Subject: 35 kV circuit breaker for our withdrawable cubicle

We build metal-clad switchboards for 35 kV substations. We need a three-pole indoor vacuum circuit breaker on a truck to go into them, 800 a year.

Ratings to IEC 62271-100: 40.5 kV, 50 Hz, 95 kV for one minute and 185 kV impulse; 1,250 A; 31.5 kA broken, and carried for 4 s; 80 kA made. Duty is O, 0.3 s, CO, 180 s, CO, with 10,000 operations at -25 to 40 °C. Creepage to earth must be at least 20 mm per kV.

The cubicle exists. Its fixed contacts are 49 mm in diameter, 390 mm apart across the cubicle, and stand 547 and 947 mm above the rails. They enter the breaker's contacts by 15 to 25 mm. The channel rails are 1,168 mm apart between centres, with 52.5 mm clear under their lips. The test and service positions are 450 mm apart, and our racking crank has a 14 mm square. Locking slots in the side walls take tongues that reach 610 mm from the centre line. Earth jaws on the right take a 5 mm bar and must stay on it over the whole travel.

In the test position, with its handles stowed, the breaker may be 920 mm deep. Our lifting trolley takes 350 kg.

Control supply is 220 V DC. The breaker must be ready to close again within 15 s. If the motor fails, one person must be able to make it ready by hand with no more than 250 N. Without control supply it must still open by hand, and must refuse to close. It must not close between test and service, nor be racked while closed.

The maker has sheet-metal, machining, welding, heat-treatment, plating, resin-casting and vacuum-furnace shops. Its regular suppliers do forgings, castings in all metals, pressings, extrusions, plastics, rubber, ceramics, springs and electrical gear.

## Design

**What the ratings ask**

- Creepage: 20 × 40.5 = 810 mm on every path to earth.
- Holding 80 kA: the current in the contact spot pushes the contacts apart with 10⁻⁷ × I² × ln(R/a). With R = 35 mm and a spot of about 1.1 mm that is 2.2 kN per pole.
- Racking: six sprung contacts at about 420 N each give 2.5 kN. They act 724 mm above the screw, so the truck is tipped with 1,810 N m.

**Where everything can stand**

| Choice | Taken | Alternative, sized | Why it loses |
|---|---|---|---|
| Mechanism | 446 mm box in front of the poles | Under the poles | The lower terminal is 414 mm above the pole's foot, so it would stand 908 mm above the rail, not 547 |
| Closing energy | Wound spring | Magnet: 136 cm² of pole face at 1.5 T holds the contact springs' 12.2 kN | It would fit, but its capacitor can't be filled by hand |
| Closing spring | Upright | Fore and aft | Pushes wall and poles back 103 mm: 933 mm deep |
| Interrupter | Cast in resin | In air | 185 kV over the 238 mm between its seal rings is 780 kV/m; air holds roughly 500 |
| Frame | Sheet of 3 to 5 mm on 8 mm webs | 8 mm throughout | 48 kg more, about 365 kg in all |

The frame is L-shaped. An earthed rear wall parts the operator's side from the poles.

**A pole with three creepage paths**

The 284 mm interrupter wears a 3 mm silicone jacket, which takes up the resin's shrinkage, and epoxy is cast round it.

- Outside, the 14 lower sheds give up to 51.6 mm each, some 710 mm together, since the top one runs into the waist. Foot, waist and boss add about 130 mm: 840 in all.
- The pull rod's 13 sheds give about 780 mm, and its plain ends bring the path to about 830.
- The rod's well needs sheds too, but its core has to draw straight down. The sheds are therefore cast as two half shells and bedded in the taper: 870 mm.

The narrowest copper is the flexible link, beside the 22 mm window that lets the rod's stud through: (60 - 22) × 12 = 456 mm², 2.7 A/mm². At 31.5 kA for 4 s that neck would warm by about 116 K if no heat spread; the link's full 720 mm² warms by about 47 K.

**From one shaft to three contacts**

A shaft low in the box carries a 45 mm crank for each pole. A 65 mm link and a rocker of 120:123 turn its 30° into 22.3 mm of lift: 18.3 mm of gap and 4 mm of wipe. Each contact spring (225 N/mm) presses with 3.2 kN at touch and 4.1 kN closed, so a worn contact still exceeds 2.2 kN.

**Energy for one closing**

- The opening spring takes 53 J and the contact springs 3 × 3.6 kN × 4 mm = 43 J.
- The closing spring gives 3.6 kN × 50 mm = 180 J. The rest moves the masses and covers friction. I expect about 47 J to spare, still to be tested.
- Winding needs at most 99 N m at the camshaft. Gearing of 6.12 makes that 16 N m at a 20 N m motor.
- By hand it is 99 / 3.6 / 0.163 m = 169 N, about 185 N with friction, in some 33 strokes.

**Holding 6 kN, letting go with a finger**

Closed, the springs load the trip roller with 6.2 kN. The latch face leans 3.5°, so the roller tries to throw the latch aside with 34 N m. At the latch's 120 mm tail that is only 280 N on a half-shaft, which about 20 N turns. The open button reaches it by a plain rod and needs no supply. The lockout coil's plunger stands behind the closing paddle whenever the supply is dead.

**Racking without a mistake**

- A Tr 20x4 screw moves the truck 450 mm in 112.5 turns. Its beam locks into the wall slots, and the screw can't turn once either tongue is drawn back by 8 of its 15 mm.
- The wheels are 52 mm in diameter. The tipping moment over a 315 mm wheelbase is 2.9 kN a wheel before weight, so the rails' lips hold the truck down.
- A notched rod lifts a feeler everywhere but in test and service. The feeler's bar blocks the closing half-shaft, and a crank on the main shaft blocks the bar while the breaker is closed.
- The earth bar is 510 mm long, more than the travel.

**Materials and processes at 800 a year**

| Pieces | Material | Process | What it asks of the shape |
|---|---|---|---|
| Frame | S235 | Laser, fold, weld, powder coat | Flat blanks, plain bends |
| Carriage, mechanism plates | S355 | Laser, fold or bore | Bearing seats bored after cutting |
| Main shaft, camshaft | 42CrMo4 | Turned, ground | Relief grooves at ground shoulders |
| Pole cranks, links | C45 | Laser, reamed | One thickness each |
| Cam, latches, pawls, rollers | 16MnCr5 | Cut or turned, case-hardened, ground | Stock on ground faces |
| Gears | 42CrMo4 | Hobbed, nitrided | Hub on one side, or none |
| Stems, cups | Oxygen-free copper | Turned, brazed | 0.1 mm on the diameter for braze |
| Contacts | Copper-chromium | Sintered, turned | Flat discs |
| Interrupter tubes; caps | Alumina; 304L | Fired; drawn | Ground ends; even wall |
| Pole bodies, rods, well liners, sleeves | Epoxy | Pressure gelation | Draft, rounded inserts |
| Terminals, arms | Copper ETP | Turned, silvered | Round bar |
| Contact fingers, 76,800 a year | Copper ETP | Fine-blanked | Flat profile, 6 mm |
| Fascia; coil bobbins | ABS; PBT-GF30 | Injection moulded | Draft |

Bought: motor, damper, flexible links, racking screw and nut, bearings, wrapped bushes, switches, counter, terminal strip, plug and fasteners.

**Order of assembly**

1. Weld and coat the frame.
2. Braze the interrupters, jacket them and cast the poles. Fit links, liners and rods from below.
3. Fit damper, board and the frame's wiring. Build the mechanism on its left plate, close it with the right one, wire it, and slide it in from the front.
4. Pin the rockers from below. Bolt on the poles, then set gap and wipe at the nuts underneath.
5. Add arms, carriage, earth bar, terminal strip, plug and cover.

**Check against the brief**

- 95 kV: not met yet; its peak of 134 kV over the 174 mm to the side wall is 770 kV/m. 185 kV: not met yet. Air between phases is 390 - 92 = 298 mm, or 620 kV/m at impulse; between the upper and lower contacts of an open pole it is 400 - 92 = 308 mm, or 600 kV/m; from an outer pole's contacts to the cubicle's side wall, which the tongues enter, it is at most 610 - 390 - 46 = 174 mm, or 1,060 kV/m; past the pull rod's sheds, from the flexible link's screws to the earthed spring seat, it is about 305 mm, or 610 kV/m. Air holds roughly 500; rounded contacts and resin sleeves can't be relied on for the difference. It is the main risk. The model that follows still lacks insulating barriers, and can't be released until they part the poles from each other and from the side walls, and each pole's upper arm from its lower one. The pull rod must also grow longer between its metal ends, and the room for that is still to be found. They must end short of the cubicle's shutter wall in service, and the breaker must pass 95 and 185 kV with them in the cubicle.
- 1,250 A: to be tested; 2.7 A/mm² at most, beside the flexible link's window.
- 31.5 kA, 80 kA, duty and 10,000 operations: to be tested.
- -25 to 40 °C: to be tested, above all opening time with cold damper oil.
- Creepage: met, over 810 mm on all three paths.
- Fixed contacts, rails, slots and crank: met. The contacts suit 49 mm, float 3 mm, stand 390 mm apart and 547 and 947 mm above the rails, and have room for 29 mm of entry; the wheels run on 1,168 mm, the tongues reach 610 mm, and the square is 14 mm.
- Jaws: the 5 mm bar leaves them 510 - 450 = 60 mm; their length and place must be asked of the buyer.
- Isolation in test: the contacts stand at least 425 mm clear.
- Depth: met, 830 mm from buttons to contact tips in the test position. In service the beam stands 450 mm further forward on the truck, since it stays in the wall slots.
- Mass: to be weighed. The estimate for this class is 280 kg; the pieces add up to about 317 kg. Both are under 350, but the missing barriers have to come out of the 33 kg left.
- Ready within 15 s: 12.2 s at the motor's rated 30 rpm; to be tested at low battery voltage.
- Hand force: about 185 N if the hand follows the handle's arc, to be tested. A level pull has only 64 mm of lever at the end of the stroke and would take more than 250 N there, so the handle's label must show the arc.
- Control supply: met; motor and coils are made for 220 V DC.
- Dead supply: met; it opens by button, and closing is barred.
- No closing between positions: met from 3.3 mm off either position; nearer than that it counts as in position.
- No racking while closed: the truck is stopped after about 4.5 mm of free movement; whether feeler and bar withstand a forced crank is to be tested.

Accepted trade-offs: a damaged pole is replaced whole, the cover is screwed on with no door, and the screw's tail stands out behind the carriage in test.

design.py (build123d, millimetres) builds the pieces and their assembly, and ends with product, the parts list, where each made piece names the folder of its shop programs. Its other words: bodies: what moves as one, the first standing still; joins: how the copies of a body hold; joints: a tree, each at 0 in the pose drawn; after: joints that move first; stops: copies that meet at the end of a range; loops: pins that close a linkage; couples: gears, screws, belts and cables; followers: pushed along until they touch; rolls: how it runs on the floor; springs: their two ends; order: each copy with the way it comes from, and how far; show: about six seconds of the product at work; along: threaded on before the wire is fixed; yearly: how many are made in a year; spec: the ratings, loads, sizes and flows of such a product; drives: what moves each axis; tools: tool points with their payload; unit: two parts of one bought reducer or screw; harnesses: wires and cables with their ends, holds and runs, cut to length; fills: oil, gas, sand, potting or vacuum in a vessel, not drawn. Part 1 of 7:

FILE: design.py
"""Three-pole indoor vacuum circuit breaker, 40.5 kV, 1250 A, 31.5 kA, with embedded poles and a motor-wound spring mechanism.

It stands closed, with its closing spring charged. Heights count from the frame's underside, depths from the cover's face.
A pair of numbers is a place in the side view (y, z); angles there run from +y toward +z.
"""
from collections import namedtuple
from math import acos, asin, atan2, cos, degrees, dist, pi, radians, sin, sqrt, tan

from build123d import *


O = (0, 0)
X, Y, Z = (1, 0, 0), (0, 1, 0), (0, 0, 1)
LEFT, FRONT, DOWN = (-1, 0, 0), (0, -1, 0), (0, 0, -1)
STANDING = (Align.CENTER, Align.CENTER, Align.MIN)
THREADS = {3: (0.5, 2.5), 4: (0.7, 3.3), 5: (0.8, 4.2), 6: (1, 5), 8: (1.25, 6.8), 10: (1.5, 8.5), 12: (1.75, 10.2), 16: (2, 14)}  # pitch, core drill
POINT, SUNK_HEAD = 0.3, 2.24  # of a twist drill and of a screw ISO 10642, in diameters
RUN_OUT = 15  # the slope of a relief groove, in degrees
RUNNING, SLIDING, BRAZE = 0.04, 0.02, 0.1  # play, on the diameter
TIGHT, SEATED, DRIVEN, SHRUNK, KNURLED = 0.02, 0.01, 0.03, 0.05, 0.08  # interference: of a plain press fit, of a bearing on its shaft, of a ring that carries torque, of a hub put on hot, over a knurl
LOCK_M6, LOCK_M8, LOCK_M10, LOCK_M12, LOCK_M16 = (10, 6.4, 1), (13, 8.4, 1.2), (16, 10.5, 1.5), (18, 13, 1.5), (24, 17, 2)  # serrated conical washers: outside, bore, height
WELD_NUTS = {5: (10, 4, 7), 6: (11, 5, 8), 10: (17, 8, 12.5), 12: (19, 10, 14.8)}  # DIN 929: across flats, height, pilot
Coil = namedtuple("Coil", "wire outside turns free")  # a spring
Sheds = namedtuple("Sheds", "count first pitch core tip flank")  # a row of them: the lowest one's height, two diameters, the slope in degrees
Anchor = namedtuple("Anchor", "neck waist grip")  # a cast-in steel end: its neck's diameter, the depths of its groove and of its tip


def pol(centre, radius, angle):
    return (centre[0] + radius * cos(radians(angle)), centre[1] + radius * sin(radians(angle)))


def heading(a, b):
    return degrees(atan2(b[1] - a[1], b[0] - a[0]))


def swung(point, angle, centre=O):
    return pol(centre, dist(centre, point), heading(centre, point) + angle)


def rel(point, origin):
    return (point[0] - origin[0], point[1] - origin[1])


def meet(a, ra, b, rb, hand):
    """Where a circle about a crosses one about b: left of the line from a to b for hand 1, right for -1."""
    d = dist(a, b)
    return pol(a, ra, heading(a, b) + hand * degrees(acos((ra**2 + d**2 - rb**2) / (2 * ra * d))))


def tangent(point, radius, hand):
    """Where a line from the point touches a circle about the origin: anticlockwise of it for hand 1, clockwise for -1."""
    return pol(O, radius, heading(O, point) + hand * degrees(acos(radius / dist(O, point))))


# ---------------------------------------------------------------- frame, carriage and front
PITCH, POLE_Y = 390, 390
POLES = (-PITCH, 0, PITCH)
FRAME_W, FRAME_FRONT, FRAME_BACK, BOX_H = 1080, 20, 535, 446
SIDE_T, WALL_T, DECK_T, FLOOR_T, WEB_T = 4, 3, 5, 4, 8
INNER = FRAME_W / 2 - SIDE_T
WALL_Y, KNEE_Z, DECK_Y, DECK_Z = 210, 240, 253, 85
SLOPE = ((WALL_Y - WALL_T / 2, KNEE_Z), (DECK_Y - WALL_T / 2, DECK_Z + 20))  # the middle line of the rear wall's slanted part
VENT_W, VENT_H, VENT_Z = 125, 42, 41
FOOT_W, FOOT_H = 40, 20
WEB_X, WEB_FRONT, WEB_STEP, FLOOR_BACK, SIDE_FRONT = 32, 112, 72, DECK_Y - WALL_T, 4
TONGUE_W, TONGUE_Z, TONGUE_LOW = 28, 61, 25  # between a rocker's plates, over and under its hub
HATCH_W, HATCH_T, HATCH_FRONT, HATCH_BACK, HATCH_LIP, HATCH_SCREWS = 112, 1.5, 138, 258, 18, ((-48, 190), (48, 190))
LIFT_HOLE_D, LIFT_HOLES, EARTH_HOLE_D, EARTHS = 32, ((165, 405), (480, 48)), 15, ((70, 62), (430, 62))
CARRIAGE_W, CARRIAGE_H, CARRIAGE_T, CARRIAGE_BEND, CARRIAGE_FRONT, CARRIAGE_BACK = 1120, 40, 5, 7.5, 60, 545
SILL_D, SILL_T, SILL_H, SILL_LUG_W, SILL_LUG_L, SILL_LUG_H, TRAY_BOLT_X = 50, 3, 18, 12, 25, 12, -85
STEADY_W, STEADY_H, STEADY_T, STEADY_SCREW_X = 90, 34, 15, 28
TRAY_OPEN_X, TRAY_OPEN_YS, TRAY_RIB = 480, (125, 505), (135, 175)
WHEEL_D, WHEEL_W, WHEEL_BORE, WHEEL_YS = 52, 20, 18, (190, 505)
AXLE_D, AXLE_Z, AXLE_COLLAR, AXLE_THREAD = 16, -22, 14, 22
AXLE_GROOVE = AXLE_COLLAR + WHEEL_W + 0.4
LIFT = WHEEL_D / 2 - AXLE_Z  # the frame's underside above the floor
# The wheels run in the cubicle's channel rails, whose upper lips hold the truck down against the tulips' 1810 N m: 2.2 kN on a lifted wheel, 3.8 kN on a loaded one
LIP_PLAY, LIP_T, JAW_ROOM = 0.5, 5, 20
LIP_TOP = AXLE_Z + WHEEL_D / 2 + LIP_PLAY + LIP_T
GUSSET_L, GUSSET_T, GUSSET_GAP = 65, 5, 32
MOUNT_X, MOUNT_YS = 510, (85, WHEEL_YS[0], 445)  # four M12 mounts on 1020 x 360, and two at the front axles
EARTH_BAR_W, EARTH_BAR_T, EARTH_BAR_Z, EARTH_BAR_FRONT, EARTH_LUG_W = 48, 5, LIP_TOP + JAW_ROOM, 25, 40
SHUTTER, KR26 = (512, 68), (10, 26, 12, 23)  # a track roller on each side lifts the cubicle's lever for the shutters and for the bail that locks the control plug: stud, outside, width, the stud's length
LOCK_BAR_W, LOCK_BAR_T, LOCK_BAR_Z, LOCK_BAR_BACK = 20, 8, LIP_TOP + 1.5, 500
COVER_W, COVER_T, COVER_LOW, COVER_RIM, COVER_TOP = 1130, 1.5, -4, 20, 42
COVER_SCREW_X, TOP_SCREW_X, TOP_SCREW_Y = 515, 30, 31
FASCIA_W, FASCIA_LOW, FASCIA_HIGH, FASCIA_D, FASCIA_T = 452, 15, 441, 32, 3
FIELD_W, FIELD_LOW, FIELD_HIGH, FIELD_D, LABEL_SEAT, RIBS, RIBS_HIGH = 262, 31, 386, 26, 0.4, 5, 430
FASCIA_BOSSES = [(x, z) for x in (-185, 185) for z in (60, 215, 365)]
WINDOW_X, WINDOW_W, POSITION_Z, CHARGE_Z, COUNTER_Z = -96, 34, 350, 269, 175
BUTTON_X, BUTTON_Z, BUTTON_W, BUTTON_H, BUTTON_D, BUTTON_FACE, PUSH, ROD_TIP_D = 25, 350, 31, 36, 16, -35, 9, 4.5
HANDLE_X, HANDLE_W, HANDLE_T, HANDLE_Y, HANDLE_LOW, HANDLE_HIGH, HANDLE_BEND = 79, 20, 8, -27, 76, 284, 12
HANDLE_BACK, HANDLE_HUB = 1, 18  # where its legs end, and its hub's radius
SLOT_W, SLOT_LOW, SLOT_HIGH = 31, 52, 308
RAIL_X, RAIL_Y, RAIL_L, RAIL_H = -86, 66, 334, 15  # top-hat rail TH 35-15, IEC 60715
TERMINALS, TERMINAL_W, TERMINAL_H, END_CLAMP_W = 60, 5.2, 27, 9
PLUG_X, PLUG_Y, PLUG_L, PLUG_W, PLUG_H = 383, 88, 55, 76, 42
GLAND_Z, HOOD_L = PLUG_H / 2 + 2, 41
CONDUIT_D, SADDLE = 22, (118, 172)
LEAD_L, LEAD_R, LEAD_BENDS, LEAD_RISE = 890, 60, ((274, 143), (160, 87)), (290, 58)  # the lead reaches a socket on the cubicle's wall over the whole travel; unplugged, it is laid in an S on the roof
TOP_SCREWS = [(x, TOP_SCREW_Y) for x in (-TOP_SCREW_X, TOP_SCREW_X)]
RAIL_SCREWS, SADDLE_SCREWS = [(RAIL_X + x, RAIL_Y) for x in (-150, 150)], [(SADDLE[0], SADDLE[1] + y) for y in (-22, 22)]
FRAME_TAB, COVER_TAB, SPADE_L, SPADE_T = (-INNER, 45, 330), (-400, COVER_T, 330), 12, 0.8  # the ends of the cover's earth lead
GROMMET, FLOOR_GROMMET, WIRE_HOLE, WIRE_HOLE_D = (-170, 180), (72, 238), (186, 350), 28
MOUNT_W, MOUNT_H = 20, 5
BOARD_X, BOARD_Z, BOARD_W, BOARD_H, BOARD_T, BOARD_OFF, STANDOFF_D = -300, 355, 160, 160, 1.6, 12, 7.1
BOARD_HOLES = [(u * (BOARD_W / 2 - 6), v * (BOARD_H / 2 - 6)) for u in (-1, 1) for v in (-1, 1)]

# ---------------------------------------------------------------- poles and arms
RATED_KV, RATED_AMPS, CONTROL_VOLTS, MOTOR_AMPS = 40.5, 1250, 220, 0.6
LOWER_Z, UPPER_Z, POLE_TOP, TERMINAL_Y, TERMINAL_D = 499, 899, 962, 145, 78
POLE_FOOT_W, POLE_FOOT_D, POLE_FOOT_TIP, POLE_FOOT_H = 228, 206, 122, 35
POLE_BOLTS = [(x, y) for x in (-88, 88) for y in (-80, 80)]
LOW_SHEDS = Sheds(14, 138, 21.5, 178, 218, 10)  # creepage to earth: over 20 mm a kV
TOP_SHEDS = Sheds(10, 614, 23.5, 166, 204, 18)
SHED_EDGE, SHED_ROOT = 2.2, 4
WAIST_D, WAIST_LOW, WAIST_TOP, SHOULDER_Z = 200, 421, 595, 921
BOSS_ROOT, BOSS_D, BOSS_Y, SPIGOT_D, SPIGOT_Y, BOSS_BLEND, BOSS_FLAT = 128, 110, 122, 100, 142, 12, 3
SLEEVE_D, COLLAR_D, COLLAR_L, SLEEVE_L = 78, 112, 30, 208
ARM_D, ARM_BORE, ARM_FLOOR, ARM_LAND, TULIP_FLOAT = 55, 36, 20, 5, 3
TULIP_Y, TULIP_D, TULIP_BORE = 333, 92, 49  # tulip for the fixed contact of 49, 1250 A
FINGERS, FINGER_L, FINGER_T, FINGER_R, HEEL_L = 16, 72, 6, 43, 14
CAGE_AT, CAGE_T, CAGE_ROOT, CAGE_D, GARTER_AT, GARTER_D = (22, 38), 2, 32, 54, (9, 15.5, 56.5, 63), 6
ARM_GROOVE = TULIP_Y - TERMINAL_Y
ARM_L = ARM_GROOVE + CAGE_AT[1] + 5
SHANK_D, TERMINAL_HEAD, TERMINAL_TAP, UPPER_FLAT, LOWER_FLAT, STEM_SEAT, STEM_POCKET, STEM_HOLE = 56, 35, 30, 21, 18, 10, 30, 13.5
WELL_R, WELL_DRAFT, WELL_STEP, LEDGE_Y, LINER_T, LINER_L, LINER_TIP, LINER_EDGE, LINER_ROOT, GLUE = 80, 0.5, 8, 30, 2, 376, 2.2, 0.6, 1.2, 0.1
LINER_SHEDS = Sheds(21, 8, 18, 2 * (WELL_R - LINER_T), 128, 5)  # creepage to earth inside: over 20 mm a kV, with under 3 mm of path for each mm of a groove's width
CONTACT_Z, CONTACT_D, CONTACT_T, CUP_H, STEM_D, NECK_D = 722, 70, 6, 22, 36, 41
CUP_WALL, CUP_FLOOR, CUP_BORE, REGISTER, SLITS, SLIT_W, SLIT_ROOT, VENT_D = 9, 7, 24, 1, 6, 2, 18, 3
CUP_SLOT_W, CUP_SLOT = 3, ((-13, -2), (11, 12))  # a slot's ends, across the cup and above its rim
STEM_HEAD_D, STEM_COLLAR_D, STEM_NUT_D, STEM_NUT_L, STEM_NUT_SUNK, KEY_W, KEY_DEPTH, KEY_L = 48, 44, 18, 26, 0.5, 6, 3, 90
CERAMIC_D, CERAMIC_T, CERAMIC_L, SHIELD_T, CAP_D, CAP_H, CAP_T, JACKET_T = 130, 7, 118, 1, 124, 16, 2, 3
SEAL_T, SEAL_FREE, SEAL_LAP, CURL_R, CURL_TURN = 0.8, 7, 4, 2.5, 200
BOTTLE_HALF = SHIELD_T + CERAMIC_L + SEAL_FREE + CAP_H
BOTTLE_LOW, BOTTLE_HIGH = CONTACT_Z - BOTTLE_HALF, CONTACT_Z + BOTTLE_HALF
BELLOWS_Z, BELLOWS_L, BELLOWS_D, BELLOWS_BORE = BOTTLE_LOW + CAP_T + SHIELD_T, 90, 56, 42
RING_D, RING_BORE, RING_T, GUIDE_T, GUIDE_REACH = 78, 54, 10, 3, 20
RING_SCREWS = [pol(O, (RING_D + RING_BORE) / 4, 30 + 120 * k) for k in range(3)]
STEM_Z, FLEX_W, FLEX_T, FLEX_FOILS, FLEX_SCREWS, PRESSURE_T = 536, 60, 12, 120, ((-11, 46), (11, 46)), 6
ROD_LOW, ROD_HIGH, STUD_D, SHANK_NECK = 170, 461, 18, 22
ROD_SHEDS = Sheds(13, 22, 21, 56, 104, 6)  # creepage along the rod: over 20 mm a kV
ANCHOR_D, ANCHOR_NECK, ANCHOR_WAIST = 28, 12, 12  # a steel end in the rod: its head's diameter, the lengths of its neck and of its groove's floor
STUD_ANCHOR, SHANK_ANCHOR = Anchor(STUD_D, 42, 76), Anchor(SHANK_NECK, 34, 60)
KEY_GROOVE, TERMINAL_GROOVES = 3, (80, 96)  # the depth of the grooves that key an insert to the resin, and their places on a terminal
STUD_THREAD, SHANK_END, SHANK_THREAD, SHANK_FLATS, SHANK_TIP = 36, 6, 36, 10, 9
CONTACT_SPRING_L, WIPE = 80, 4
CONTACT_SPRING = Coil(9, 48, 5, 98)  # 3.2 kN as the contacts touch, 4.1 kN closed
INSERT_D, INSERT_L, INSERT_TAP = 22, 30, 21
POLE_WASHER, LINK_WASHER = (29, 13, 3), (18, 8.4, 2)  # DIN 6796: outside, bore, thickness
STUD_SHOULDER = STEM_Z - FLEX_T - PRESSURE_T - POLE_WASHER[2] - ROD_HIGH

# ---------------------------------------------------------------- linkage
MAIN, SWING, OVERSHOOT = (147, 140), 30, 1.5
CRANK_R, CRANK_ANGLE, CRANK_HUB, CRANK_T, LINK_L, LINK_T = 45, 250, 27, 20, 65, 6  # closed, crank and link stand 34 degrees short of straight
PIVOT, ROCKER_FRONT, ROCKER_T, ROCKER_X = (267, 45), 120, 8, 17
PIN_D, PIN_TIP, PIVOT_D, BUSH_D, BUSH_L, HUB_D, SPACER_D, SPACER_WALL = 12, 3.5, 20, 23, 20, 32, 18, 2.8
KNEE = pol(MAIN, CRANK_R, CRANK_ANGLE)
TOE = meet(KNEE, LINK_L, PIVOT, ROCKER_FRONT, -1)
ROCKER_ANGLE = heading(TOE, PIVOT)
ROCKER_OPEN = heading(meet(pol(MAIN, CRANK_R, CRANK_ANGLE - SWING), LINK_L, PIVOT, ROCKER_FRONT, -1), PIVOT)
ROCKER_REAR = POLE_Y - PIVOT[0]
TRUNNION_Z = PIVOT[1] + ROCKER_REAR * tan(radians(ROCKER_ANGLE))
STROKE = ROCKER_REAR * (tan(radians(ROCKER_ANGLE)) - tan(radians(ROCKER_OPEN)))  # 22: a gap of 18 and the wipe
TRUNNION_D, BLOCK_W, BLOCK_BORE, BLOCK_UNDER, BLOCK_OVER, SEAT_T = 16, 30, 16.25, 16, 24, 4
SPRING_Z = TRUNNION_Z + BLOCK_OVER + SEAT_T
END_X, END_T, END_BOLTS = PITCH + WEB_X + WEB_T, 12, ((MAIN[0] - 18, 58), (MAIN[0] + 18, 58))
END_DOWEL_D, END_DOWELS, BORING_HOLE_D = 8, ((MAIN[0], 60), (MAIN[0], 30)), 25

# ---------------------------------------------------------------- mechanism
PLATE_L, PLATE_R, PLATE_T, SEAT_DEPTH, END_FLOAT = -64, 126, 10, 8, 0.3  # the inner faces of its two plates
SPAN = PLATE_R - PLATE_L
B6003, B6005, B6006, CSK30 = (17, 22.8, 35, 10), (25, 32, 47, 12), (30, 38, 55, 13), (30, 40, 62, 16)  # bore, inner ring, outside, width; NJ 1006 has the sizes of 6006
SHAFT_D, OUTER_D, SMALL_D, LEVER_T, ARM_T = 35, 28, 20, 8, 16
BAR_SEAT, STOP_SEAT, MOTOR_SEAT, HALF_SEAT, SPIGOT_L = 30, 16, 48, 14, PLATE_T - 0.5
TIE, TIE_TAP, TIES, TIE_BOLT_XS = 25, 18, ((194.5, 420), (194.5, 320), (95, 16.5)), (-34, 96)
CAM, CAM_X, CAM_T, CAM_BASE = (75, 202), -41, 16, 24
DRIVE_R, DRIVE_ANGLE, DRIVE_TAIL, DRIVE_X, DRIVE_GAP = 75, 195, 48, -35, 30
CAM_ROLLER_D, TRIP_ROLLER_D, ROLLER_RIM = 36, 26, 0.35  # they bear 10 kN in closing, and 12 kN as the latch catches
CAM_NEEDLES, TRIP_NEEDLES, LATCH_NEEDLES = (19, PIN_D, 16), (16, PIN_D, 12), (42, SHAFT_D, 12)  # NK 12/16, HN 1212 and HK 3512: outside, bore, width
# The cam's turn, and the main shaft's share of its swing. The contacts touch at 59, and the spring's torque stays above the load's all the way; the dwell gives trip latch and half-shaft the time to drop in.
CAM_RISE = ((3, -0.015), (13, 0.04), (26, 0.27), (39, 0.53), (50, 0.68), (60, 0.755), (78, 0.85), (98, 0.94), (118, 1.003), (132, 1.02), (145, 1.02), (158, 1.02), (168, 0.99))
FLYWHEEL_R, FLYWHEEL_T, LOBE_H, LOBE_RAMP, LOBE_TOP = 73.5, 25, 2.5, 5, 3  # its lobe: the height, and the degrees of each ramp and of half the top
FREEWHEEL_WALL, FREEWHEEL_RING, KNOCK_OFF_D, KNOCK_OFF_EYE = 10, 1, 14, 14.25
THROW, PAST_CENTRE, ANCHOR, CLOSING_X, OPENING_X = 25, 12, (75, 418), 225, -130
CRANK_PIN = pol(CAM, THROW, 90 - PAST_CENTRE)
EYE_R, EYE_L, STRUT_SEAT_T, STRUT_SEAT_H, STRUT_D, STRUT_TUBE_D, STRUT_L, STRUT_FLOOR, STRUT_STUD, TOMMY_D = 19, 28, 5, 11, 16, 25, 100, 8, 24, 4
STRUT_SHOULDER, STRUT_GROOVE = CLOSING_X - BUSH_L / 2 - 0.2, CLOSING_X + BUSH_L / 2 + 0.2
DRIVE_PIN = pol(MAIN, DRIVE_R, DRIVE_ANGLE)
LATCH_T, LATCH_ROLLER_D, LATCH_ANGLE, CLOSE_LIFT, PROP_L, PROP_ANGLE = 10, 24, 112, 12, 78, 27
TRIP_BIAS, CLOSE_BIAS, TRIP_RESET, CLOSE_RESET = 3.5, 8, 1.5, 1.5  # degrees: the lean of each latch's face, and how far it swings past its half-shaft, which has to drop in before the latch rebounds
TAIL_LEAN, TAIL_FACE, LIP_LAND, LIP_R = 10, 8, 1.5, 2  # the trip latch: angle and length of its tail's face; the flat beside the roller, and the round that the roller leaves by
POST_D, BUFFER_D, BUFFER_BORE, BUFFER_SEAT, BUFFER_W, TRIP_HEAD = 25, 40, 23, 23.7, 14, 32  # the buffers are stretched by 3 %
CHARGE_R, TRIP_X, CLOSE_X = 36, -26, 6
CHARGE_ROLLER = pol(CAM, CHARGE_R, LATCH_ANGLE)
CLOSE_PIVOT = pol(CHARGE_ROLLER, PROP_L, PROP_ANGLE)  # the trip latch swings on the camshaft
TRIP_TOUCH = pol(DRIVE_PIN, TRIP_ROLLER_D / 2 + 0.02, 90 + TRIP_BIAS)
TRIP_LIP, ROLLER_PATH = pol(TRIP_TOUCH, 2.5, TRIP_BIAS), DRIVE_R + TRIP_ROLLER_D / 2 + 0.4
TRIP_LIFT = heading(CAM, TRIP_LIP) - heading(CAM, meet(CAM, dist(CAM, TRIP_LIP), MAIN, ROLLER_PATH, -1))
TRIP_TAIL, CLOSE_TAIL = (120, 93), (52, 90)  # from each latch's pivot to its half-shaft: length, angle
TRIP_SHAFT, CLOSE_SHAFT = pol(CAM, *TRIP_TAIL), pol(CLOSE_PIVOT, *CLOSE_TAIL)
HALF_D, HALF_JOURNAL, HALF_LAP, HALF_TURN, HALF_GAP, PADDLE_T, PADDLE_H, PADDLE_SEAT, PRONG_W, PRONG_H = 16, 12, 17, 21, 13, 3, 37, 5, 14, 33
CLOSE_PADDLE, TRIP_PADDLE, CLOSE_RETURN_X, TRIP_RETURN_X = (-61, -12), (18, 111), 89, 0
SHELF_Z, SHELF_T, SHELF_H, SHELF_FRONT, SHELF_BACK, SHELF_SCREWS = 375, 4, 25, -10, 152, ((12, 392), (135, 392))
YOKE_L, YOKE_W, YOKE_T, COIL_BACK, PLUNGER_D, CORE_L, CORE_WELL = 60, 30, 4, 14, 14, 16, 12
WELL_D, CONE_ANGLE, CORE_LIP = 6.5, 20, 8
YOKE_HOLES = (-9 - YOKE_L / 2, 9 - YOKE_L / 2)
# Closing, shunt trip, overcurrent and lockout coil: the middle of the yoke's face in plan (x, y), and the angle at which the plunger is drawn.
# While the lockout coil is dead, its plunger's tail stands behind the closing paddle.
COILS = (((-46, CLOSE_SHAFT[0] - COIL_BACK), 90), ((66, TRIP_SHAFT[0] - COIL_BACK), 90), ((104, TRIP_SHAFT[0] - COIL_BACK), 90), ((CLOSE_PADDLE[1] + 2 + YOKE_L, CLOSE_SHAFT[0] - PADDLE_SEAT + 1 + PLUNGER_D / 2), 0))
COIL_D, COIL_BORE, COIL_TURNS, COIL_WIRE, COIL_AMPS = 32, 16.6, 8600, 0.18, 0.487
GUIDE_Y, GUIDE_L = BUTTON_FACE + BUTTON_D + PUSH, 34
TAIL_FLANK = degrees(acos(16 / DRIVE_TAIL))
OPEN_FACE, CLOSED_FACE = DRIVE_ANGLE - 180 - SWING - TAIL_FLANK, DRIVE_ANGLE - 180 + OVERSHOOT + TAIL_FLANK
OPEN_STOP, CLOSED_STOP = pol(pol(MAIN, 38, OPEN_FACE), 36, OPEN_FACE + 90), pol(pol(MAIN, 34, CLOSED_FACE), 36, CLOSED_FACE - 90)
MODULE, WHEEL_TEETH, PINION_TEETH, MIDDLE_TEETH, MOTOR_TEETH = 2, 72, 20, 34, 20
PINION_ANGLE, MOTOR_ANGLE = 247.5, -45
PINION = pol(CAM, MODULE * (WHEEL_TEETH + PINION_TEETH) / 2, PINION_ANGLE)
MOTOR = pol(PINION, MODULE * (MIDDLE_TEETH + MOTOR_TEETH) / 2, MOTOR_ANGLE)
MOTOR_SCREWS = [pol(O, 39, 75 + 90 * k) for k in (0, 2, 3)]
GEARING = WHEEL_TEETH / PINION_TEETH * MIDDLE_TEETH / MOTOR_TEETH
GEAR_X, GEAR_T, PINION_T, MIDDLE_X, MIDDLE_T, GEAR_HUB_D, GEAR_HUB_L, BACKLASH = 56, 12, 12.7, 112, 10, 32, 12, 0.12
MOTOR_D, MOTOR_KEY, MOTOR_HUB_L, WHEEL_BUSH_D = 14, (5, 9), 7.5, 42  # key DIN 6885: its width, and its top from the axis
RATCHET_X, RATCHET_R, RATCHET_ROOT, RATCHET_TEETH, PAWL_T, PAWL_BORE = HANDLE_X + HANDLE_W / 2 + 0.3, 30, 25, 18, 10, 10
CLUTCH_X = GEAR_X + GEAR_T + 0.3
PAWL_PIVOT, PAWL_TAIL = (36, -26), -45  # seen from the wheel's centre, with the pawl's tip at angle 0
DRIVE_PAWL_AT, DRIVE_RIDE, CLUTCH_TOOTH, CLUTCH_PAWL_AT, CLUTCH_RIDE = -30, 1.9, 69, 39, 10.2
PAWL_STROKE, PAWL_OVERRUN = 2 * 360 / RATCHET_TEETH, 3.5  # the handle takes two teeth, and runs on at both ends: a pawl needs 2.2 degrees to drop in
RATCHET_AT = DRIVE_PAWL_AT + PAWL_OVERRUN
HOLD_PAWL_AT = RATCHET_AT + 180
KNOCK_OFF = pol(CAM, 70.2, CLUTCH_TOOTH + 41)
HANDLE_LUG, LUG_R, STOP_D, STOP_R = swung(PAWL_PIVOT, DRIVE_PAWL_AT), 10, 10, 48
HANDLE_HEEL, HANDLE_TOE = rel((HANDLE_BACK, HANDLE_LOW + HANDLE_T), PINION), rel((HANDLE_Y + HANDLE_T, HANDLE_LOW + HANDLE_T + HANDLE_BEND + 4), PINION)
STOP_LEAN = degrees(acos((HANDLE_HUB + STOP_D / 2 + 0.02) / STOP_R))  # one pin stops the hub both ways, by the flanks of lug and heel
HANDLE_STOP = pol(PINION, STOP_R, heading(O, HANDLE_LUG) - degrees(acos((HANDLE_HUB - LUG_R) / dist(O, HANDLE_LUG))) + STOP_LEAN)
HANDLE_SWING = heading(PINION, HANDLE_STOP) + STOP_LEAN - heading(O, tangent(HANDLE_HEEL, HANDLE_HUB, 1))
HANDLE_ANCHOR, RETURN_SPAN = (45, 22), 31
HOOK_D, LATCH_HOOK_D, HOOK_SEAT, HOOK_END, PAWL_HOOK, ROD_NECKS = 4, 5, 2.8, 3, PAWL_T + 7, (50, 57, 64)  # the small springs hang in the necks of pins and rods
ANCHOR_SPAN = RETURN_SPAN - (HOOK_D - HOOK_SEAT) / 2  # to a screw, which has no neck
LATCH_SPRING_X, PROP_SPRING_X, HANDLE_SPRING_X = PLATE_L + ROD_NECKS[0], PLATE_L + ROD_NECKS[1], PLATE_R - ROD_NECKS[2]
BAR_NECK, STUD_NECK, CRANK_WEB, CRANK_STEP, CRANK_STEP_X = 20, 12, 45, 0.5, 8
CRANK_X, CRANK_ROOT, CRANK_TIP, CRANK_SEAT_D, CRANK_SEAT_L = PLATE_R + PLATE_T + 2, 25, 16, 29, 36
CLOSING_SPRING = Coil(11, 82, 8, 220)  # ends ground, solid at 110; pressed on a strut: 2.3 kN released, 4.9 kN and 670 MPa charged, 180 J; it closes the contacts at 0.8 m/s and has 47 J to spare as they latch
OPENING_SPRING = Coil(8, 48, 22, 256)  # 0.8 kN open, 1.9 kN closed, 53 J; with the contact springs it opens them at 1.5 m/s
HOOK_ROOM = OPENING_SPRING.wire / 2 + 0.5  # half the width of the necks that it hangs in
LATCH_SPRING, HANDLE_SPRING, RETURN_SPRING = Coil(2, 14, 19, 62), Coil(1, 10, 40, 58), Coil(0.8, 8, 16, 27)
BUTTON_SPRING, PLUNGER_SPRING, BOLT_SPRING = Coil(0.8, 9, 8, 30), Coil(0.45, 5.8, 16, 30), Coil(1, 8, 30, 44)
GUARD_T, GUARD_LEFT, GUARD_HIGH, GUARD_NOTCH, GUARD_SCREWS = 1.5, 52, 266, (72, 108), ((-5, 70), (-5, 245))
POCKET_T, POCKET_LEFT, POCKET_FRONT, POCKET_BACK, POCKET_H, POCKET_SCREWS = 2, 60, -15, 20, 50, ((0, 282), (0, 302))
FLAG_T, FLAG_COLLAR, FLAG_COLLAR_D, FLAG_FACE, FLAG_CRANK = 2, 4, 14, -12, 38
FLAG_X = PLATE_L - PLATE_T - FLAG_COLLAR - 0.15  # the flags' faces toward the plate
FLAG_LINK_X = FLAG_X - FLAG_T - FLAG_COLLAR - 0.15
OPENER_X, OPENER_T = FLAG_LINK_X - FLAG_T - FLAG_COLLAR - 0.15, 20
SPLINES, SPLINE_D, SPLINE_TIP = 28, 30, 29.8  # DIN 5480 30 x 1 x 28: teeth, the hub's root, the shaft's tip; the flanks are straight
POSITION_PIVOT, CHARGE_PIVOT = (55, POSITION_Z), (108, CHARGE_Z)
FLAG_FOOT, FLAG_HEAD = pol(MAIN, FLAG_CRANK, DRIVE_ANGLE), pol(POSITION_PIVOT, 55, -10)
FLAG_OPEN = meet(swung(FLAG_FOOT, -SWING, MAIN), dist(FLAG_FOOT, FLAG_HEAD), POSITION_PIVOT, dist(POSITION_PIVOT, FLAG_HEAD), -1)
SHIM_T, INTERLOCK_LIFT, TAB_W, TAB_Z, TAB_X = 1, 7, 15, 354, -52
INTERLOCK_X, TAB_Y = FLAG_X - FLAG_T - SHIM_T, CLOSE_SHAFT[0] - PADDLE_SEAT + 1.5
INTERLOCK_PIN = (148, 366)
INTERLOCK_ANCHOR, INTERLOCK_SPRING_X = pol(INTERLOCK_PIN, RETURN_SPAN, -90), INTERLOCK_X - 7
SIGNAL_BASE, SIGNAL_NOSE = 20, 27
LIMIT_ANGLE, LIMIT_T, LIMIT_HOLES = 70, 10.3, ((-19.4, 5), (2.8, 15.3))  # a V3 switch: holes at 22.2 x 10.3
LIMIT = pol(CAM, FLYWHEEL_R + LOBE_H, LIMIT_ANGLE)
LIMIT_SCREWS = [pol(pol(LIMIT, v, LIMIT_ANGLE), u, LIMIT_ANGLE - 90) for u, v in LIMIT_HOLES]
SWITCH_SPACER = 10
COUNTER_SCREWS = ((2, COUNTER_Z - 22), (2, COUNTER_Z + 22))
COUNTER_PIVOT = (24, COUNTER_Z - 7)
DAMPER_ARM, DAMPER_Y, DAMPER_H, DAMPER_TOP, DAMPER_STROKE = 70, 218, 80, 117, 8  # it is struck at a contact gap of 12
DAMPER_SEAT_W, DAMPER_SEAT_T, LEVER_PIN_D = 50, 15, 6
DAMPER_Z = FLOOR_T + DAMPER_SEAT_T

# The truck stands in its test position. The beam is bolted into the cubicle, and a crank of 25 N m on the screw's square runs the truck away from it, into service.
# In test the tulips stand 425 or more from the fixed contacts: the isolating distance of 400 for 215 kV, and room for the shutters.
RACK_TRAVEL, RACK_Z, RACK_D, RACK_LEAD, RACK_JOURNAL, RACK_SQUARE, RACK_SQUARE_L = 450, -25, 20, 4, 18, 14, 20  # Tr 20x4 LH, DIN 103
BEAM_Y, BEAM_W, BEAM_T, BEAM_END, BEAM_TIP_W, BEAM_TAPER_XS = 75, 85, 8, 585, 30, (120, 240)
BEAM_BACK, BEAM_TOP = BEAM_Y + BEAM_W, RACK_Z + BEAM_T / 2
HOUSING_W, HOUSING_H, THRUST_D, THRUST_L = 40, 30, 26, 13
THRUST_YS = (BEAM_Y - 0.1 - THRUST_L / 2, BEAM_BACK + 0.1 + THRUST_L / 2)
BRIDGE_W, BRIDGE_T = 70, 6
BRIDGE_Z = -CARRIAGE_T - BRIDGE_T
RACK_NUT_Y, RACK_NUT_W, RACK_NUT_L, RACK_NUT_SCREWS = 198, 56, 40, (-19, 19)
RACK_END = RACK_NUT_Y + RACK_NUT_L / 2 + RACK_TRAVEL
BOLT_Y, BOLT_T, BOLT_W, BOLT_ROOT, BOLT_TIP, BOLT_THROW, BOLT_PINS, BOLT_PIN_D = 115, 6, 26, 150, 610, 15, (330, 555), 10
BOLT_Z, BOLT_TAIL_W, BOLT_TAIL_HOLE = BEAM_TOP + BOLT_T / 2 + 0.05, 8, 11
PULL, PULL_T, PULL_L, PULL_W, PULL_D, PULL_SHANK, PULL_BAR, PULL_SWING = (260, 68), 5, 200, 118, 68, 28, 14, 90  # a pull handle: its pivot in plan, and its loop's reach, width and depth
PULL_Z, PEG_D, PEG_R = BOLT_Z + (BOLT_T + PULL_T) / 2 + 0.02, 8, 20
PEG = pol(PULL, PEG_R, 180 - PULL_SWING / 2)
PULL_WASHER = (18, 10.5, 0.8, 1.5)  # DIN 137 A: outside, bore, thickness, free height
CATCH, CATCH_NOSE, CATCH_TAIL, CATCH_TAIL_R, CATCH_SWING, STRIKER_D = (190, 146), (36, -17), (-40, 16), 5, 10, 8  # in plan (x, y); nose and tail count from the pivot
CATCH_HOOK, BOLT_HOOK = (218, 140), (167, BOLT_Y)
STRIKER = (CATCH[0] + CATCH_TAIL[0], CATCH[1] + CATCH_TAIL[1] + CATCH_TAIL_R + STRIKER_D / 2 + 0.02)
FEELER_X, FEELER_D, FEELER_TIP, FEELER_LIFT, FEELER_TOP, FEELER_BLOCK_W, FEELER_BLOCK_D, FEELER_BLOCK_ZS = 110, 16, 4, 10, 24, 30, 25, (-41, 20)
FEELER_Y, GAUGE_ROOT, GAUGE_END = BEAM_BACK + FEELER_BLOCK_D / 2, BEAM_BACK, BEAM_BACK + FEELER_BLOCK_D + RACK_TRAVEL + 14
BLOCKER_T, BLOCKER_PLAY, FINGER_PIN_D, FINGER_PIN_L, FINGER_REACH = 8, 4.5, 6, 75, 24  # closing is barred from a lift of 3.3; closed, the bar can rise by its play only
BLOCKER_X = PLATE_R - 6.2 - BLOCKER_T
FINGER_X, LOCK_X, LOCK_ANGLE = BLOCKER_X + 1.5, BLOCKER_X - 0.3 - CRANK_T / 2, 270
LOCK_PIN = pol(MAIN, CRANK_R, LOCK_ANGLE)
# Microswitches in plan: the tip of the pressed plunger, and the angle at which the body lies from it
POSITION_SWITCHES = (((50, BEAM_BACK), 90), ((FEELER_X - RACK_D / 2, GAUGE_END - RACK_TRAVEL + 2.5), 180))  # pressed in the test position; let go in service
SHELF_SWITCHES = (((COILS[3][0][0] + COIL_BACK - PADDLE_SEAT - PADDLE_T + PUSH, COILS[3][0][1]), 0), ((FINGER_X, CLOSE_SHAFT[0] - FINGER_PIN_D / 2), 270))  # lockout drawn; closing half-shaft home
POSITION_SCREWS, SHELF_SWITCH_SCREWS = ([pol(pol(tip, v, angle), u, angle + 90) for tip, angle in switches for u, v in LIMIT_HOLES] for switches in (POSITION_SWITCHES, SHELF_SWITCHES))


# ---------------------------------------------------------------- sketches and features
def outline(*corners):
    """A face through corners (u, v), or (u, v, radius) where the corner is rounded."""
    if sum(a[0] * b[1] - b[0] * a[1] for a, b in zip(corners, corners[1:] + corners[:1])) < 0:
        corners = corners[::-1]
    runs = []
    for before, corner, after in zip(corners[-1:] + corners[:-1], corners, corners[1:] + corners[:1]):
        at = Vector(corner[:2])
        if len(corner) == 2:
            runs.append((at,))
            continue
        back, on = (Vector(before[:2]) - at).normalized(), (Vector(after[:2]) - at).normalized()
        half, radius = acos(back.dot(on)) / 2, corner[2]
        runs.append((at + back * radius / tan(half), at + (back + on).normalized() * (radius / sin(half) - radius), at + on * radius / tan(half)))
    edges = []
    for run, following in zip(runs, runs[1:] + runs[:1]):
        if len(run) == 3:
            edges.append(Edge.make_three_point_arc(*run))
        if (following[0] - run[-1]).length > 1e-6:
            edges.append(Edge.make_line(run[-1], following[0]))
    return Face(Wire(edges))


def oblong(u0, u1, v0, v1, *radius):
    return outline((u0, v0, *radius), (u1, v0, *radius), (u1, v1, *radius), (u0, v1, *radius))


def arm(a, ra, b, rb):
    """A lever's arm: two circles and their common tangents."""
    along, lean = heading(a, b), degrees(acos((ra - rb) / dist(a, b)))
    p, q, r, s = pol(a, ra, along - lean), pol(b, rb, along - lean), pol(b, rb, along + lean), pol(a, ra, along + lean)
    return Face(Wire([Edge.make_line(p, q), Edge.make_three_point_arc(q, pol(b, rb, along), r), Edge.make_line(r, s), Edge.make_three_point_arc(s, pol(a, ra, along + 180), p)]))


def folded(path, thickness, radius):
    """The section of a sheet whose middle line is folded along path, with that inside radius."""
    ways = [heading(a, b) for a, b in zip(path, path[1:])]
    faces = {1: [], -1: []}
    for point, before, after in zip(path, ways[:1] + ways, ways + ways[-1:]):
        bend = (after - before + 180) % 360 - 180
        for hand, corners in faces.items():
            corner = pol(point, thickness / 2 / cos(radians(bend / 2)), before + bend / 2 + 90 * hand)
            corners.append((*corner, radius + thickness * (bend * hand < 0)) if abs(bend) > 1e-6 else corner)
    return outline(*faces[1], *faces[-1][::-1])


def gear(teeth):
    """An involute spur gear of 20 degrees, with a tooth on +X."""
    pitch = MODULE * teeth / 2
    base, root, tip = pitch * cos(radians(20)), pitch - 1.25 * MODULE, pitch + MODULE
    involute = lambda r: degrees(tan(acos(base / r)) - acos(base / r))
    start = max(base, root)
    flank = [(r, degrees((pi * MODULE - BACKLASH * 2) / 4 / pitch) + involute(pitch) - involute(r)) for r in (start, (start + tip) / 2, tip)]
    edges, step, foot = [], 360 / teeth, flank[0][1]
    for at in (k * step for k in range(teeth)):
        for hand in (-1, 1):
            edges.append(Edge.make_three_point_arc(*(pol(O, r, at + hand * half) for r, half in flank)))
            if start > root:
                edges.append(Edge.make_line(pol(O, root, at + hand * foot), pol(O, start, at + hand * foot)))
        edges.append(Edge.make_three_point_arc(*(pol(O, tip, at + hand * flank[2][1]) for hand in (-1, 0, 1))))
        edges.append(Edge.make_three_point_arc(*(pol(O, root, at + a) for a in (foot, step / 2, step - foot))))
    return Face(Wire(edges))


def spline(root, tip, tooth_at=0, tight=0):
    """The corners of a spline between two diameters, four to a tooth."""
    pitch, lean = (SPLINE_D + OUTER_D) / 4, tan(radians(30))
    flank = [(d / 2, degrees((pi * pitch / SPLINES + tight + (2 * pitch - d) * lean) / d)) for d in (root, tip)]
    return [pol(O, r, tooth_at + k * 360 / SPLINES + hand * half) for k in range(SPLINES) for hand in (-1, 1) for r, half in flank[::-hand]]


def slab(sketch, z0, z1, mode=Mode.ADD, on=Plane.XY):
    """Extrudes a sketch from z0 to z1 above the plane."""
    extrude(on.offset(z0) * sketch, amount=z1 - z0, dir=on.z_dir, mode=mode)


def turned(*profile, mode=Mode.ADD, on=Plane.XY):
    """Revolves a profile of (radius, height) about the plane's normal."""
    revolve(on * (Plane.XZ * outline(*profile)), Axis(on.origin, on.z_dir), mode=mode)


def undercut(r, z, way, stock):
    """A relief groove DIN 509 E 0.6 x 0.2, from the shoulder on z along a journal that still has its stock for grinding."""
    floor = r - stock - 0.2
    return [(floor, z, 0.6), (floor, z + way * 1.25), (r, z + way * (1.25 + (r - floor) / tan(radians(RUN_OUT))))]


def stepped(start, *steps, edge=0.5, on=Plane.XY, relieved=(), stock=0, unground=()):
    """A shaft along Z from start, in steps of (diameter, end), with both ends chamfered and an undercut at each relieved shoulder."""
    profile = []
    for (d, z), (following, _) in zip(steps, steps[1:]):
        left = 0 if z in unground else stock
        profile += undercut(d / 2, z, -1, left)[::-1] if z in relieved and d < following else [(d / 2, z)]
        profile += undercut(following / 2, z, 1, left) if z in relieved and d > following else [(following / 2, z)]
    first, last, end = steps[0][0] / 2, steps[-1][0] / 2, steps[-1][1]
    turned((0, start), (first - edge, start), (first, start + edge), *profile, (last, end - edge), (last - edge, end), (0, end), on=on)


def drill(d, depth, along, *places):
    """Holes from each place along one direction."""
    with Locations(*(Plane(place, z_dir=along).location for place in places)):
        Cylinder(d / 2, depth, align=STANDING, mode=Mode.SUBTRACT)


def tap(d, depth, along, *places):
    """Blind threads; the core hole runs two pitches further, and ends in the drill's point."""
    pitch, core = THREADS[d]
    end = depth + 2 * pitch
    for place in places:
        turned(O, (d / 2, 0), (d / 2, depth), (core / 2, depth), (core / 2, end), (0, end + POINT * core), mode=Mode.SUBTRACT, on=Plane(place, z_dir=along))


def blind_hole(d, depth, along, place):
    """It ends in the drill's point."""
    turned(O, (d / 2, 0), (d / 2, depth), (0, depth + POINT * d), mode=Mode.SUBTRACT, on=Plane(place, z_dir=along))


def holes(d, *places):
    """Holes right through, along Z."""
    with Locations(*places):
        Hole(d / 2)


def bush_seat(d, z0, z1, stock=0):
    """A bore along Z for a pressed bush, with a lead-in at each end."""
    r, lead = d / 2 - stock, 1 + stock / 0.4
    turned((0, z0), (d / 2 + 0.4, z0), (r, z0 + lead), (r, z1 - lead), (d / 2 + 0.4, z1), (0, z1), mode=Mode.SUBTRACT)


def cross_hole(d, z, angle, length=140):
    """A hole across the Z axis, for the pin that holds a hub on its shaft."""
    drill(d, length, pol(O, 1, angle), (*pol(O, -length / 2, angle), z))


def pocket(x0, x1, z0, z1, y0, y1, lean, mode):
    """A drafted block on the front: that rectangle at its floor (y0 at x0, y1 at x1), growing by lean a millimetre toward the viewer."""
    mouth = -FASCIA_D - 2
    corners = ((x0, y0, z0, -1, -1), (x1, y1, z0, 1, -1), (x1, y1, z1, 1, 1), (x0, y0, z1, -1, 1))
    floor = [(x, y, z) for x, y, z, _, _ in corners]
    rim = [(x + u * lean * (y - mouth), mouth, z + v * lean * (y - mouth)) for x, y, z, u, v in corners]
    loft([Face(Wire.make_polygon(floor)), Face(Wire.make_polygon(rim))], ruled=True, mode=mode)


# ---------------------------------------------------------------- standard parts
def tube(outside, bore, length):
    with BuildPart() as p:
        Cylinder(outside / 2, length, align=STANDING)
        holes(bore, O)
    return p.part


def spring(coil, length):
    return tube(coil.outside, coil.outside - 2 * coil.wire, length)


HEXAGONS = {4: (7, 2.8, 3.2), 5: (8, 3.5, 4.7), 8: (13, 5.3, 6.8), 10: (16, 6.4, 8.4), 12: (18, 7.5, 10.8), 16: (24, 10, 14.8)}  # across flats, head, nut


def hexagon(flats, height):
    with BuildSketch() as s:
        RegularPolygon(flats / 2, 6, major_radius=False)
    extrude(s.sketch, amount=height)
    r, edge = flats / 2, flats / 16
    turned((0, 0), (r - 0.1, 0), (r * 1.16, edge), (r * 1.16, height - edge), (r - 0.1, height), (0, height), mode=Mode.INTERSECT)


def hex_bolt(d, length):
    with BuildPart() as p:
        hexagon(*HEXAGONS[d][:2])
        turned((0, -length), (d / 2 - 0.6, -length), (d / 2, 0.6 - length), (d / 2, 0), (0, 0))
    return p.part


def nut(d, height=None):
    with BuildPart() as p:
        hexagon(HEXAGONS[d][0], height or HEXAGONS[d][2])
        holes(d, O)
    return p.part


def weld_nut(d):
    flats, height, pilot = WELD_NUTS[d]
    with BuildPart() as p:
        hexagon(flats, height)
        stepped(-0.9, (pilot - RUNNING, 1), edge=0.1)
        holes(d, O)
    return p.part


def cap_screw(d, length):
    head, key = {3: (5.5, 2.5), 4: (7, 3), 5: (8.5, 4), 6: (10, 5), 8: (13, 6), 12: (18, 10), 16: (24, 14)}[d]
    with BuildPart() as p:
        stepped(-length, (d, 0), (head, d), edge=d / 12)
        with BuildSketch(Plane.XY.offset(d)):
            RegularPolygon(key / 2, 6, major_radius=False)
        extrude(amount=-0.55 * d, mode=Mode.SUBTRACT)
    return p.part


def pan_screw(d, length):
    head, high = {4: (8, 3.1), 4.2: (8, 3.5), 5: (9.5, 3.7), 6: (12, 4.6)}[d]
    with BuildPart() as p:
        turned((0, -length), (d / 2 - 0.5, -length), (d / 2, 0.5 - length), (d / 2, 0), (head / 2, 0), (head / 2, high, high * 0.55), (0, high))
        with Locations((0, 0, high)):
            Box(head / 2, d / 5, high, mode=Mode.SUBTRACT)
            Box(d / 5, head / 2, high, mode=Mode.SUBTRACT)
    return p.part


def sunk_screw(d, length):
    with BuildPart() as p:
        turned((0, -length), (d / 2 - 0.8, -length), (d / 2, 0.8 - length), (d / 2, (1 - SUNK_HEAD) * d / 2), (SUNK_HEAD * d / 2, 0), O)
        with BuildSketch():
            RegularPolygon(d * 5 / 16, 6, major_radius=False)
        extrude(amount=-d * 3 / 8, mode=Mode.SUBTRACT)
    return p.part


def set_screw(d, length):
    with BuildPart() as p:
        stepped(-length, (d, 0))
        with BuildSketch():
            RegularPolygon(d / 4, 6, major_radius=False)
        extrude(amount=-d / 2, mode=Mode.SUBTRACT)
    return p.part


def dowel(d, length):
    with BuildPart() as p:
        stepped(0, (d, length), edge=d / 12)
    return p.part


def spring_pin(d, length):
    with BuildPart() as p:
        stepped(-length / 2, (d, length / 2), edge=d / 16)
        holes({5: 3, 6: 3.6, 8: 5, 10: 6, 12: 7}[d], O)
        slab(oblong(0, d, -d / 16, d / 16), -length, length, Mode.SUBTRACT)
    return p.part


def necked_pin(length, d=HOOK_D):
    """A grooved pin; z = 0 is the neck that takes a spring's hook."""
    with BuildPart() as p:
        stepped(HOOK_END - length, (d, -1), (HOOK_SEAT, 1), (d, HOOK_END), edge=0.3)
    return p.part


def clip(groove, outside, thickness):
    """An E-clip that opens toward +X."""
    with BuildPart() as p:
        Cylinder(outside / 2, thickness, align=STANDING)
        holes(groove, O)
        slab(oblong(0, outside, -0.4 * groove, 0.4 * groove), 0, thickness, Mode.SUBTRACT)
    return p.part


def inner_ring(bearing):
    return tube(bearing[1], bearing[0], bearing[3])


def outer_ring(bearing):
    return tube(bearing[2], bearing[1] + 0.5, bearing[3])


# ---------------------------------------------------------------- frame and carriage
def make_side_plate():
    with BuildPart() as p:
        slab(outline((SIDE_FRONT, 0), (FRAME_BACK, 0), (FRAME_BACK, DECK_Z, 10), (DECK_Y, DECK_Z), (DECK_Y, DECK_Z + 20), (WALL_Y, KNEE_Z), (WALL_Y, BOX_H, 6), (SIDE_FRONT, BOX_H)), 0, SIDE_T)
        holes(LIFT_HOLE_D, *LIFT_HOLES)
        holes(EARTH_HOLE_D, *EARTHS, *END_DOWELS)
        holes(BORING_HOLE_D, PIVOT)  # drill and reamer reach the webs through here, and at the dowels
        holes(WELD_NUTS[KR26[0]][2], SHUTTER)
    return p.part

def make_rear_wall():
    """Roof, back and apron of the mechanism box. The apron parts the mechanism from the room under the poles; only the rockers pass it."""
    half = WALL_T / 2
    path = [(FRAME_FRONT, BOX_H - half), (WALL_Y - half, BOX_H - half), *SLOPE, (DECK_Y - half, 0)]
    web, foot = WEB_X + WEB_T + 0.5, INNER - FOOT_W - 0.5
    notch = [(TONGUE_W / 2, TONGUE_Z, 2), (TONGUE_W / 2, WEB_STEP, 2), (web, WEB_STEP), (web, 0)]
    notches = [Pos(x) * outline(*notch, *[(-u, *rest) for u, *rest in notch[::-1]]) for x in POLES] + [oblong(hand * foot, hand * INNER, 0, FOOT_H) for hand in (-1, 1)]
    with BuildPart() as p:
        slab(folded(path, WALL_T, WALL_T), -INNER, INNER, on=Plane.YZ)
        for sketch in notches:
            slab(sketch, -DECK_Y, -FLOOR_BACK, Mode.SUBTRACT, Plane.XZ)
        drill(11, WALL_T, FRONT, *[(x, WALL_Y, z) for x in TIE_BOLT_XS for _, z in TIES[:2]])
        drill(STANDOFF_D, WALL_T, FRONT, *[(BOARD_X + u, WALL_Y, BOARD_Z + v) for u, v in BOARD_HOLES])
        drill(WELD_NUTS[6][2], WALL_T, DOWN, *[(*screw, BOX_H) for screw in TOP_SCREWS])  # weld nuts DIN 929 sit under the roof's holes
        drill(WELD_NUTS[5][2], WALL_T, DOWN, *[(*screw, BOX_H) for screw in RAIL_SCREWS + SADDLE_SCREWS])
        drill(WIRE_HOLE_D, WALL_T, DOWN, (*GROMMET, BOX_H))
    return p.part


def make_pole_deck():
    half = DECK_T / 2
    with BuildPart() as p:
        slab(folded([(DECK_Y, DECK_Z - half), (FRAME_BACK - half, DECK_Z - half), (FRAME_BACK - half, 0)], DECK_T, DECK_T), -INNER, INNER, on=Plane.YZ)
        holes(140, *[(x, POLE_Y) for x in POLES])
        holes(13.5, *[(x + u, POLE_Y + v) for x in POLES for u, v in POLE_BOLTS])
        with BuildSketch(Plane.XZ.offset(-FRAME_BACK)):
            with Locations(*[(x, VENT_Z) for x in POLES]):
                RectangleRounded(VENT_W, VENT_H, 2.5)
        extrude(amount=DECK_T, mode=Mode.SUBTRACT)
    return p.part


def make_floor_plate():
    with BuildPart() as p:
        slab(oblong(FOOT_W - INNER, INNER - FOOT_W, FRAME_FRONT, FLOOR_BACK), 0, FLOOR_T)
        for x in POLES:  # the rockers go in from below
            slab(oblong(x - WEB_X, x + WEB_X, WEB_FRONT, FLOOR_BACK + 10, 3), 0, FLOOR_T, Mode.SUBTRACT)
        holes(11, *[(x, TIES[2][0]) for x in TIE_BOLT_XS], (OPENER_X - OPENER_T / 2, DAMPER_Y))
        holes(4, *[(x + u, y) for x in POLES for u, y in HATCH_SCREWS])
        holes(EARTH_HOLE_D, FLOOR_GROMMET)
        with BuildSketch():
            with Locations((FEELER_X, FEELER_Y)):
                RectangleRounded(FEELER_BLOCK_W + 4, FEELER_BLOCK_D + 4, 2)
        extrude(amount=FLOOR_T, mode=Mode.SUBTRACT)
    return p.part


def make_damper_seat():
    """Welded on the floor from web to web, it takes the damper's 7 kN."""
    with BuildPart() as p:
        slab(oblong(WEB_X + WEB_T - PITCH, -WEB_X - WEB_T, FLOOR_BACK - DAMPER_SEAT_W, FLOOR_BACK), 0, DAMPER_SEAT_T)
        holes(11, (OPENER_X - OPENER_T / 2, DAMPER_Y))
    return p.part


def make_rocker_cover():
    """Shuts the floor under a rocker; its lip stands close under the hub."""
    half, edge, back = HATCH_T / 2, HATCH_W / 2, HATCH_BACK - HATCH_T / 2
    with BuildPart() as p:
        slab(outline((-edge, HATCH_FRONT, 16), (edge, HATCH_FRONT, 16), (edge, FLOOR_BACK, 4), (-edge, FLOOR_BACK, 4)), -HATCH_T, 0)
        slab(folded([(FLOOR_BACK, -half), (back, -half), (back, HATCH_LIP)], HATCH_T, HATCH_T), 1 - WEB_X, WEB_X - 1, on=Plane.YZ)
        slab(oblong(-TONGUE_W / 2, TONGUE_W / 2, HATCH_LIP / 2, TONGUE_LOW, 2), -HATCH_BACK, HATCH_T - HATCH_BACK, on=Plane.XZ)
        holes(4.5, *HATCH_SCREWS)
    return p.part


def make_foot_bar():
    """Turned over, it serves the other side. X counts from the mounting holes."""
    with BuildPart() as p:
        slab(oblong(INNER - MOUNT_X - FOOT_W, INNER - MOUNT_X, COVER_T, FRAME_BACK - DECK_T), -FOOT_H / 2, FOOT_H / 2)
        holes(12, *[(0, y) for y in MOUNT_YS])
        tap(6, 14, Y, (COVER_SCREW_X - MOUNT_X, COVER_T, 0))
    return p.part


def make_web():
    """Stiffens the deck, carries a rocker's pin, and guides the trunnion block in its slot."""
    top, back, slot = DECK_Z - DECK_T, FRAME_BACK - DECK_T, TRUNNION_D / 2 + 0.15
    with BuildPart() as p:
        slab(outline((WEB_FRONT, FLOOR_T), (POLE_Y + 45, FLOOR_T), (back - 10, top - 12), (back - 10, top), (DECK_Y, top), (DECK_Y, WEB_STEP), (WEB_FRONT, WEB_STEP, 4)), 0, WEB_T)
        slab(oblong(POLE_Y - slot, POLE_Y + slot, -10, TRUNNION_Z + slot + 1, 8), 0, WEB_T, Mode.SUBTRACT)
        holes(PIVOT_D, PIVOT)
        holes(8, *END_BOLTS)
        holes(END_DOWEL_D, *END_DOWELS)
    return p.part
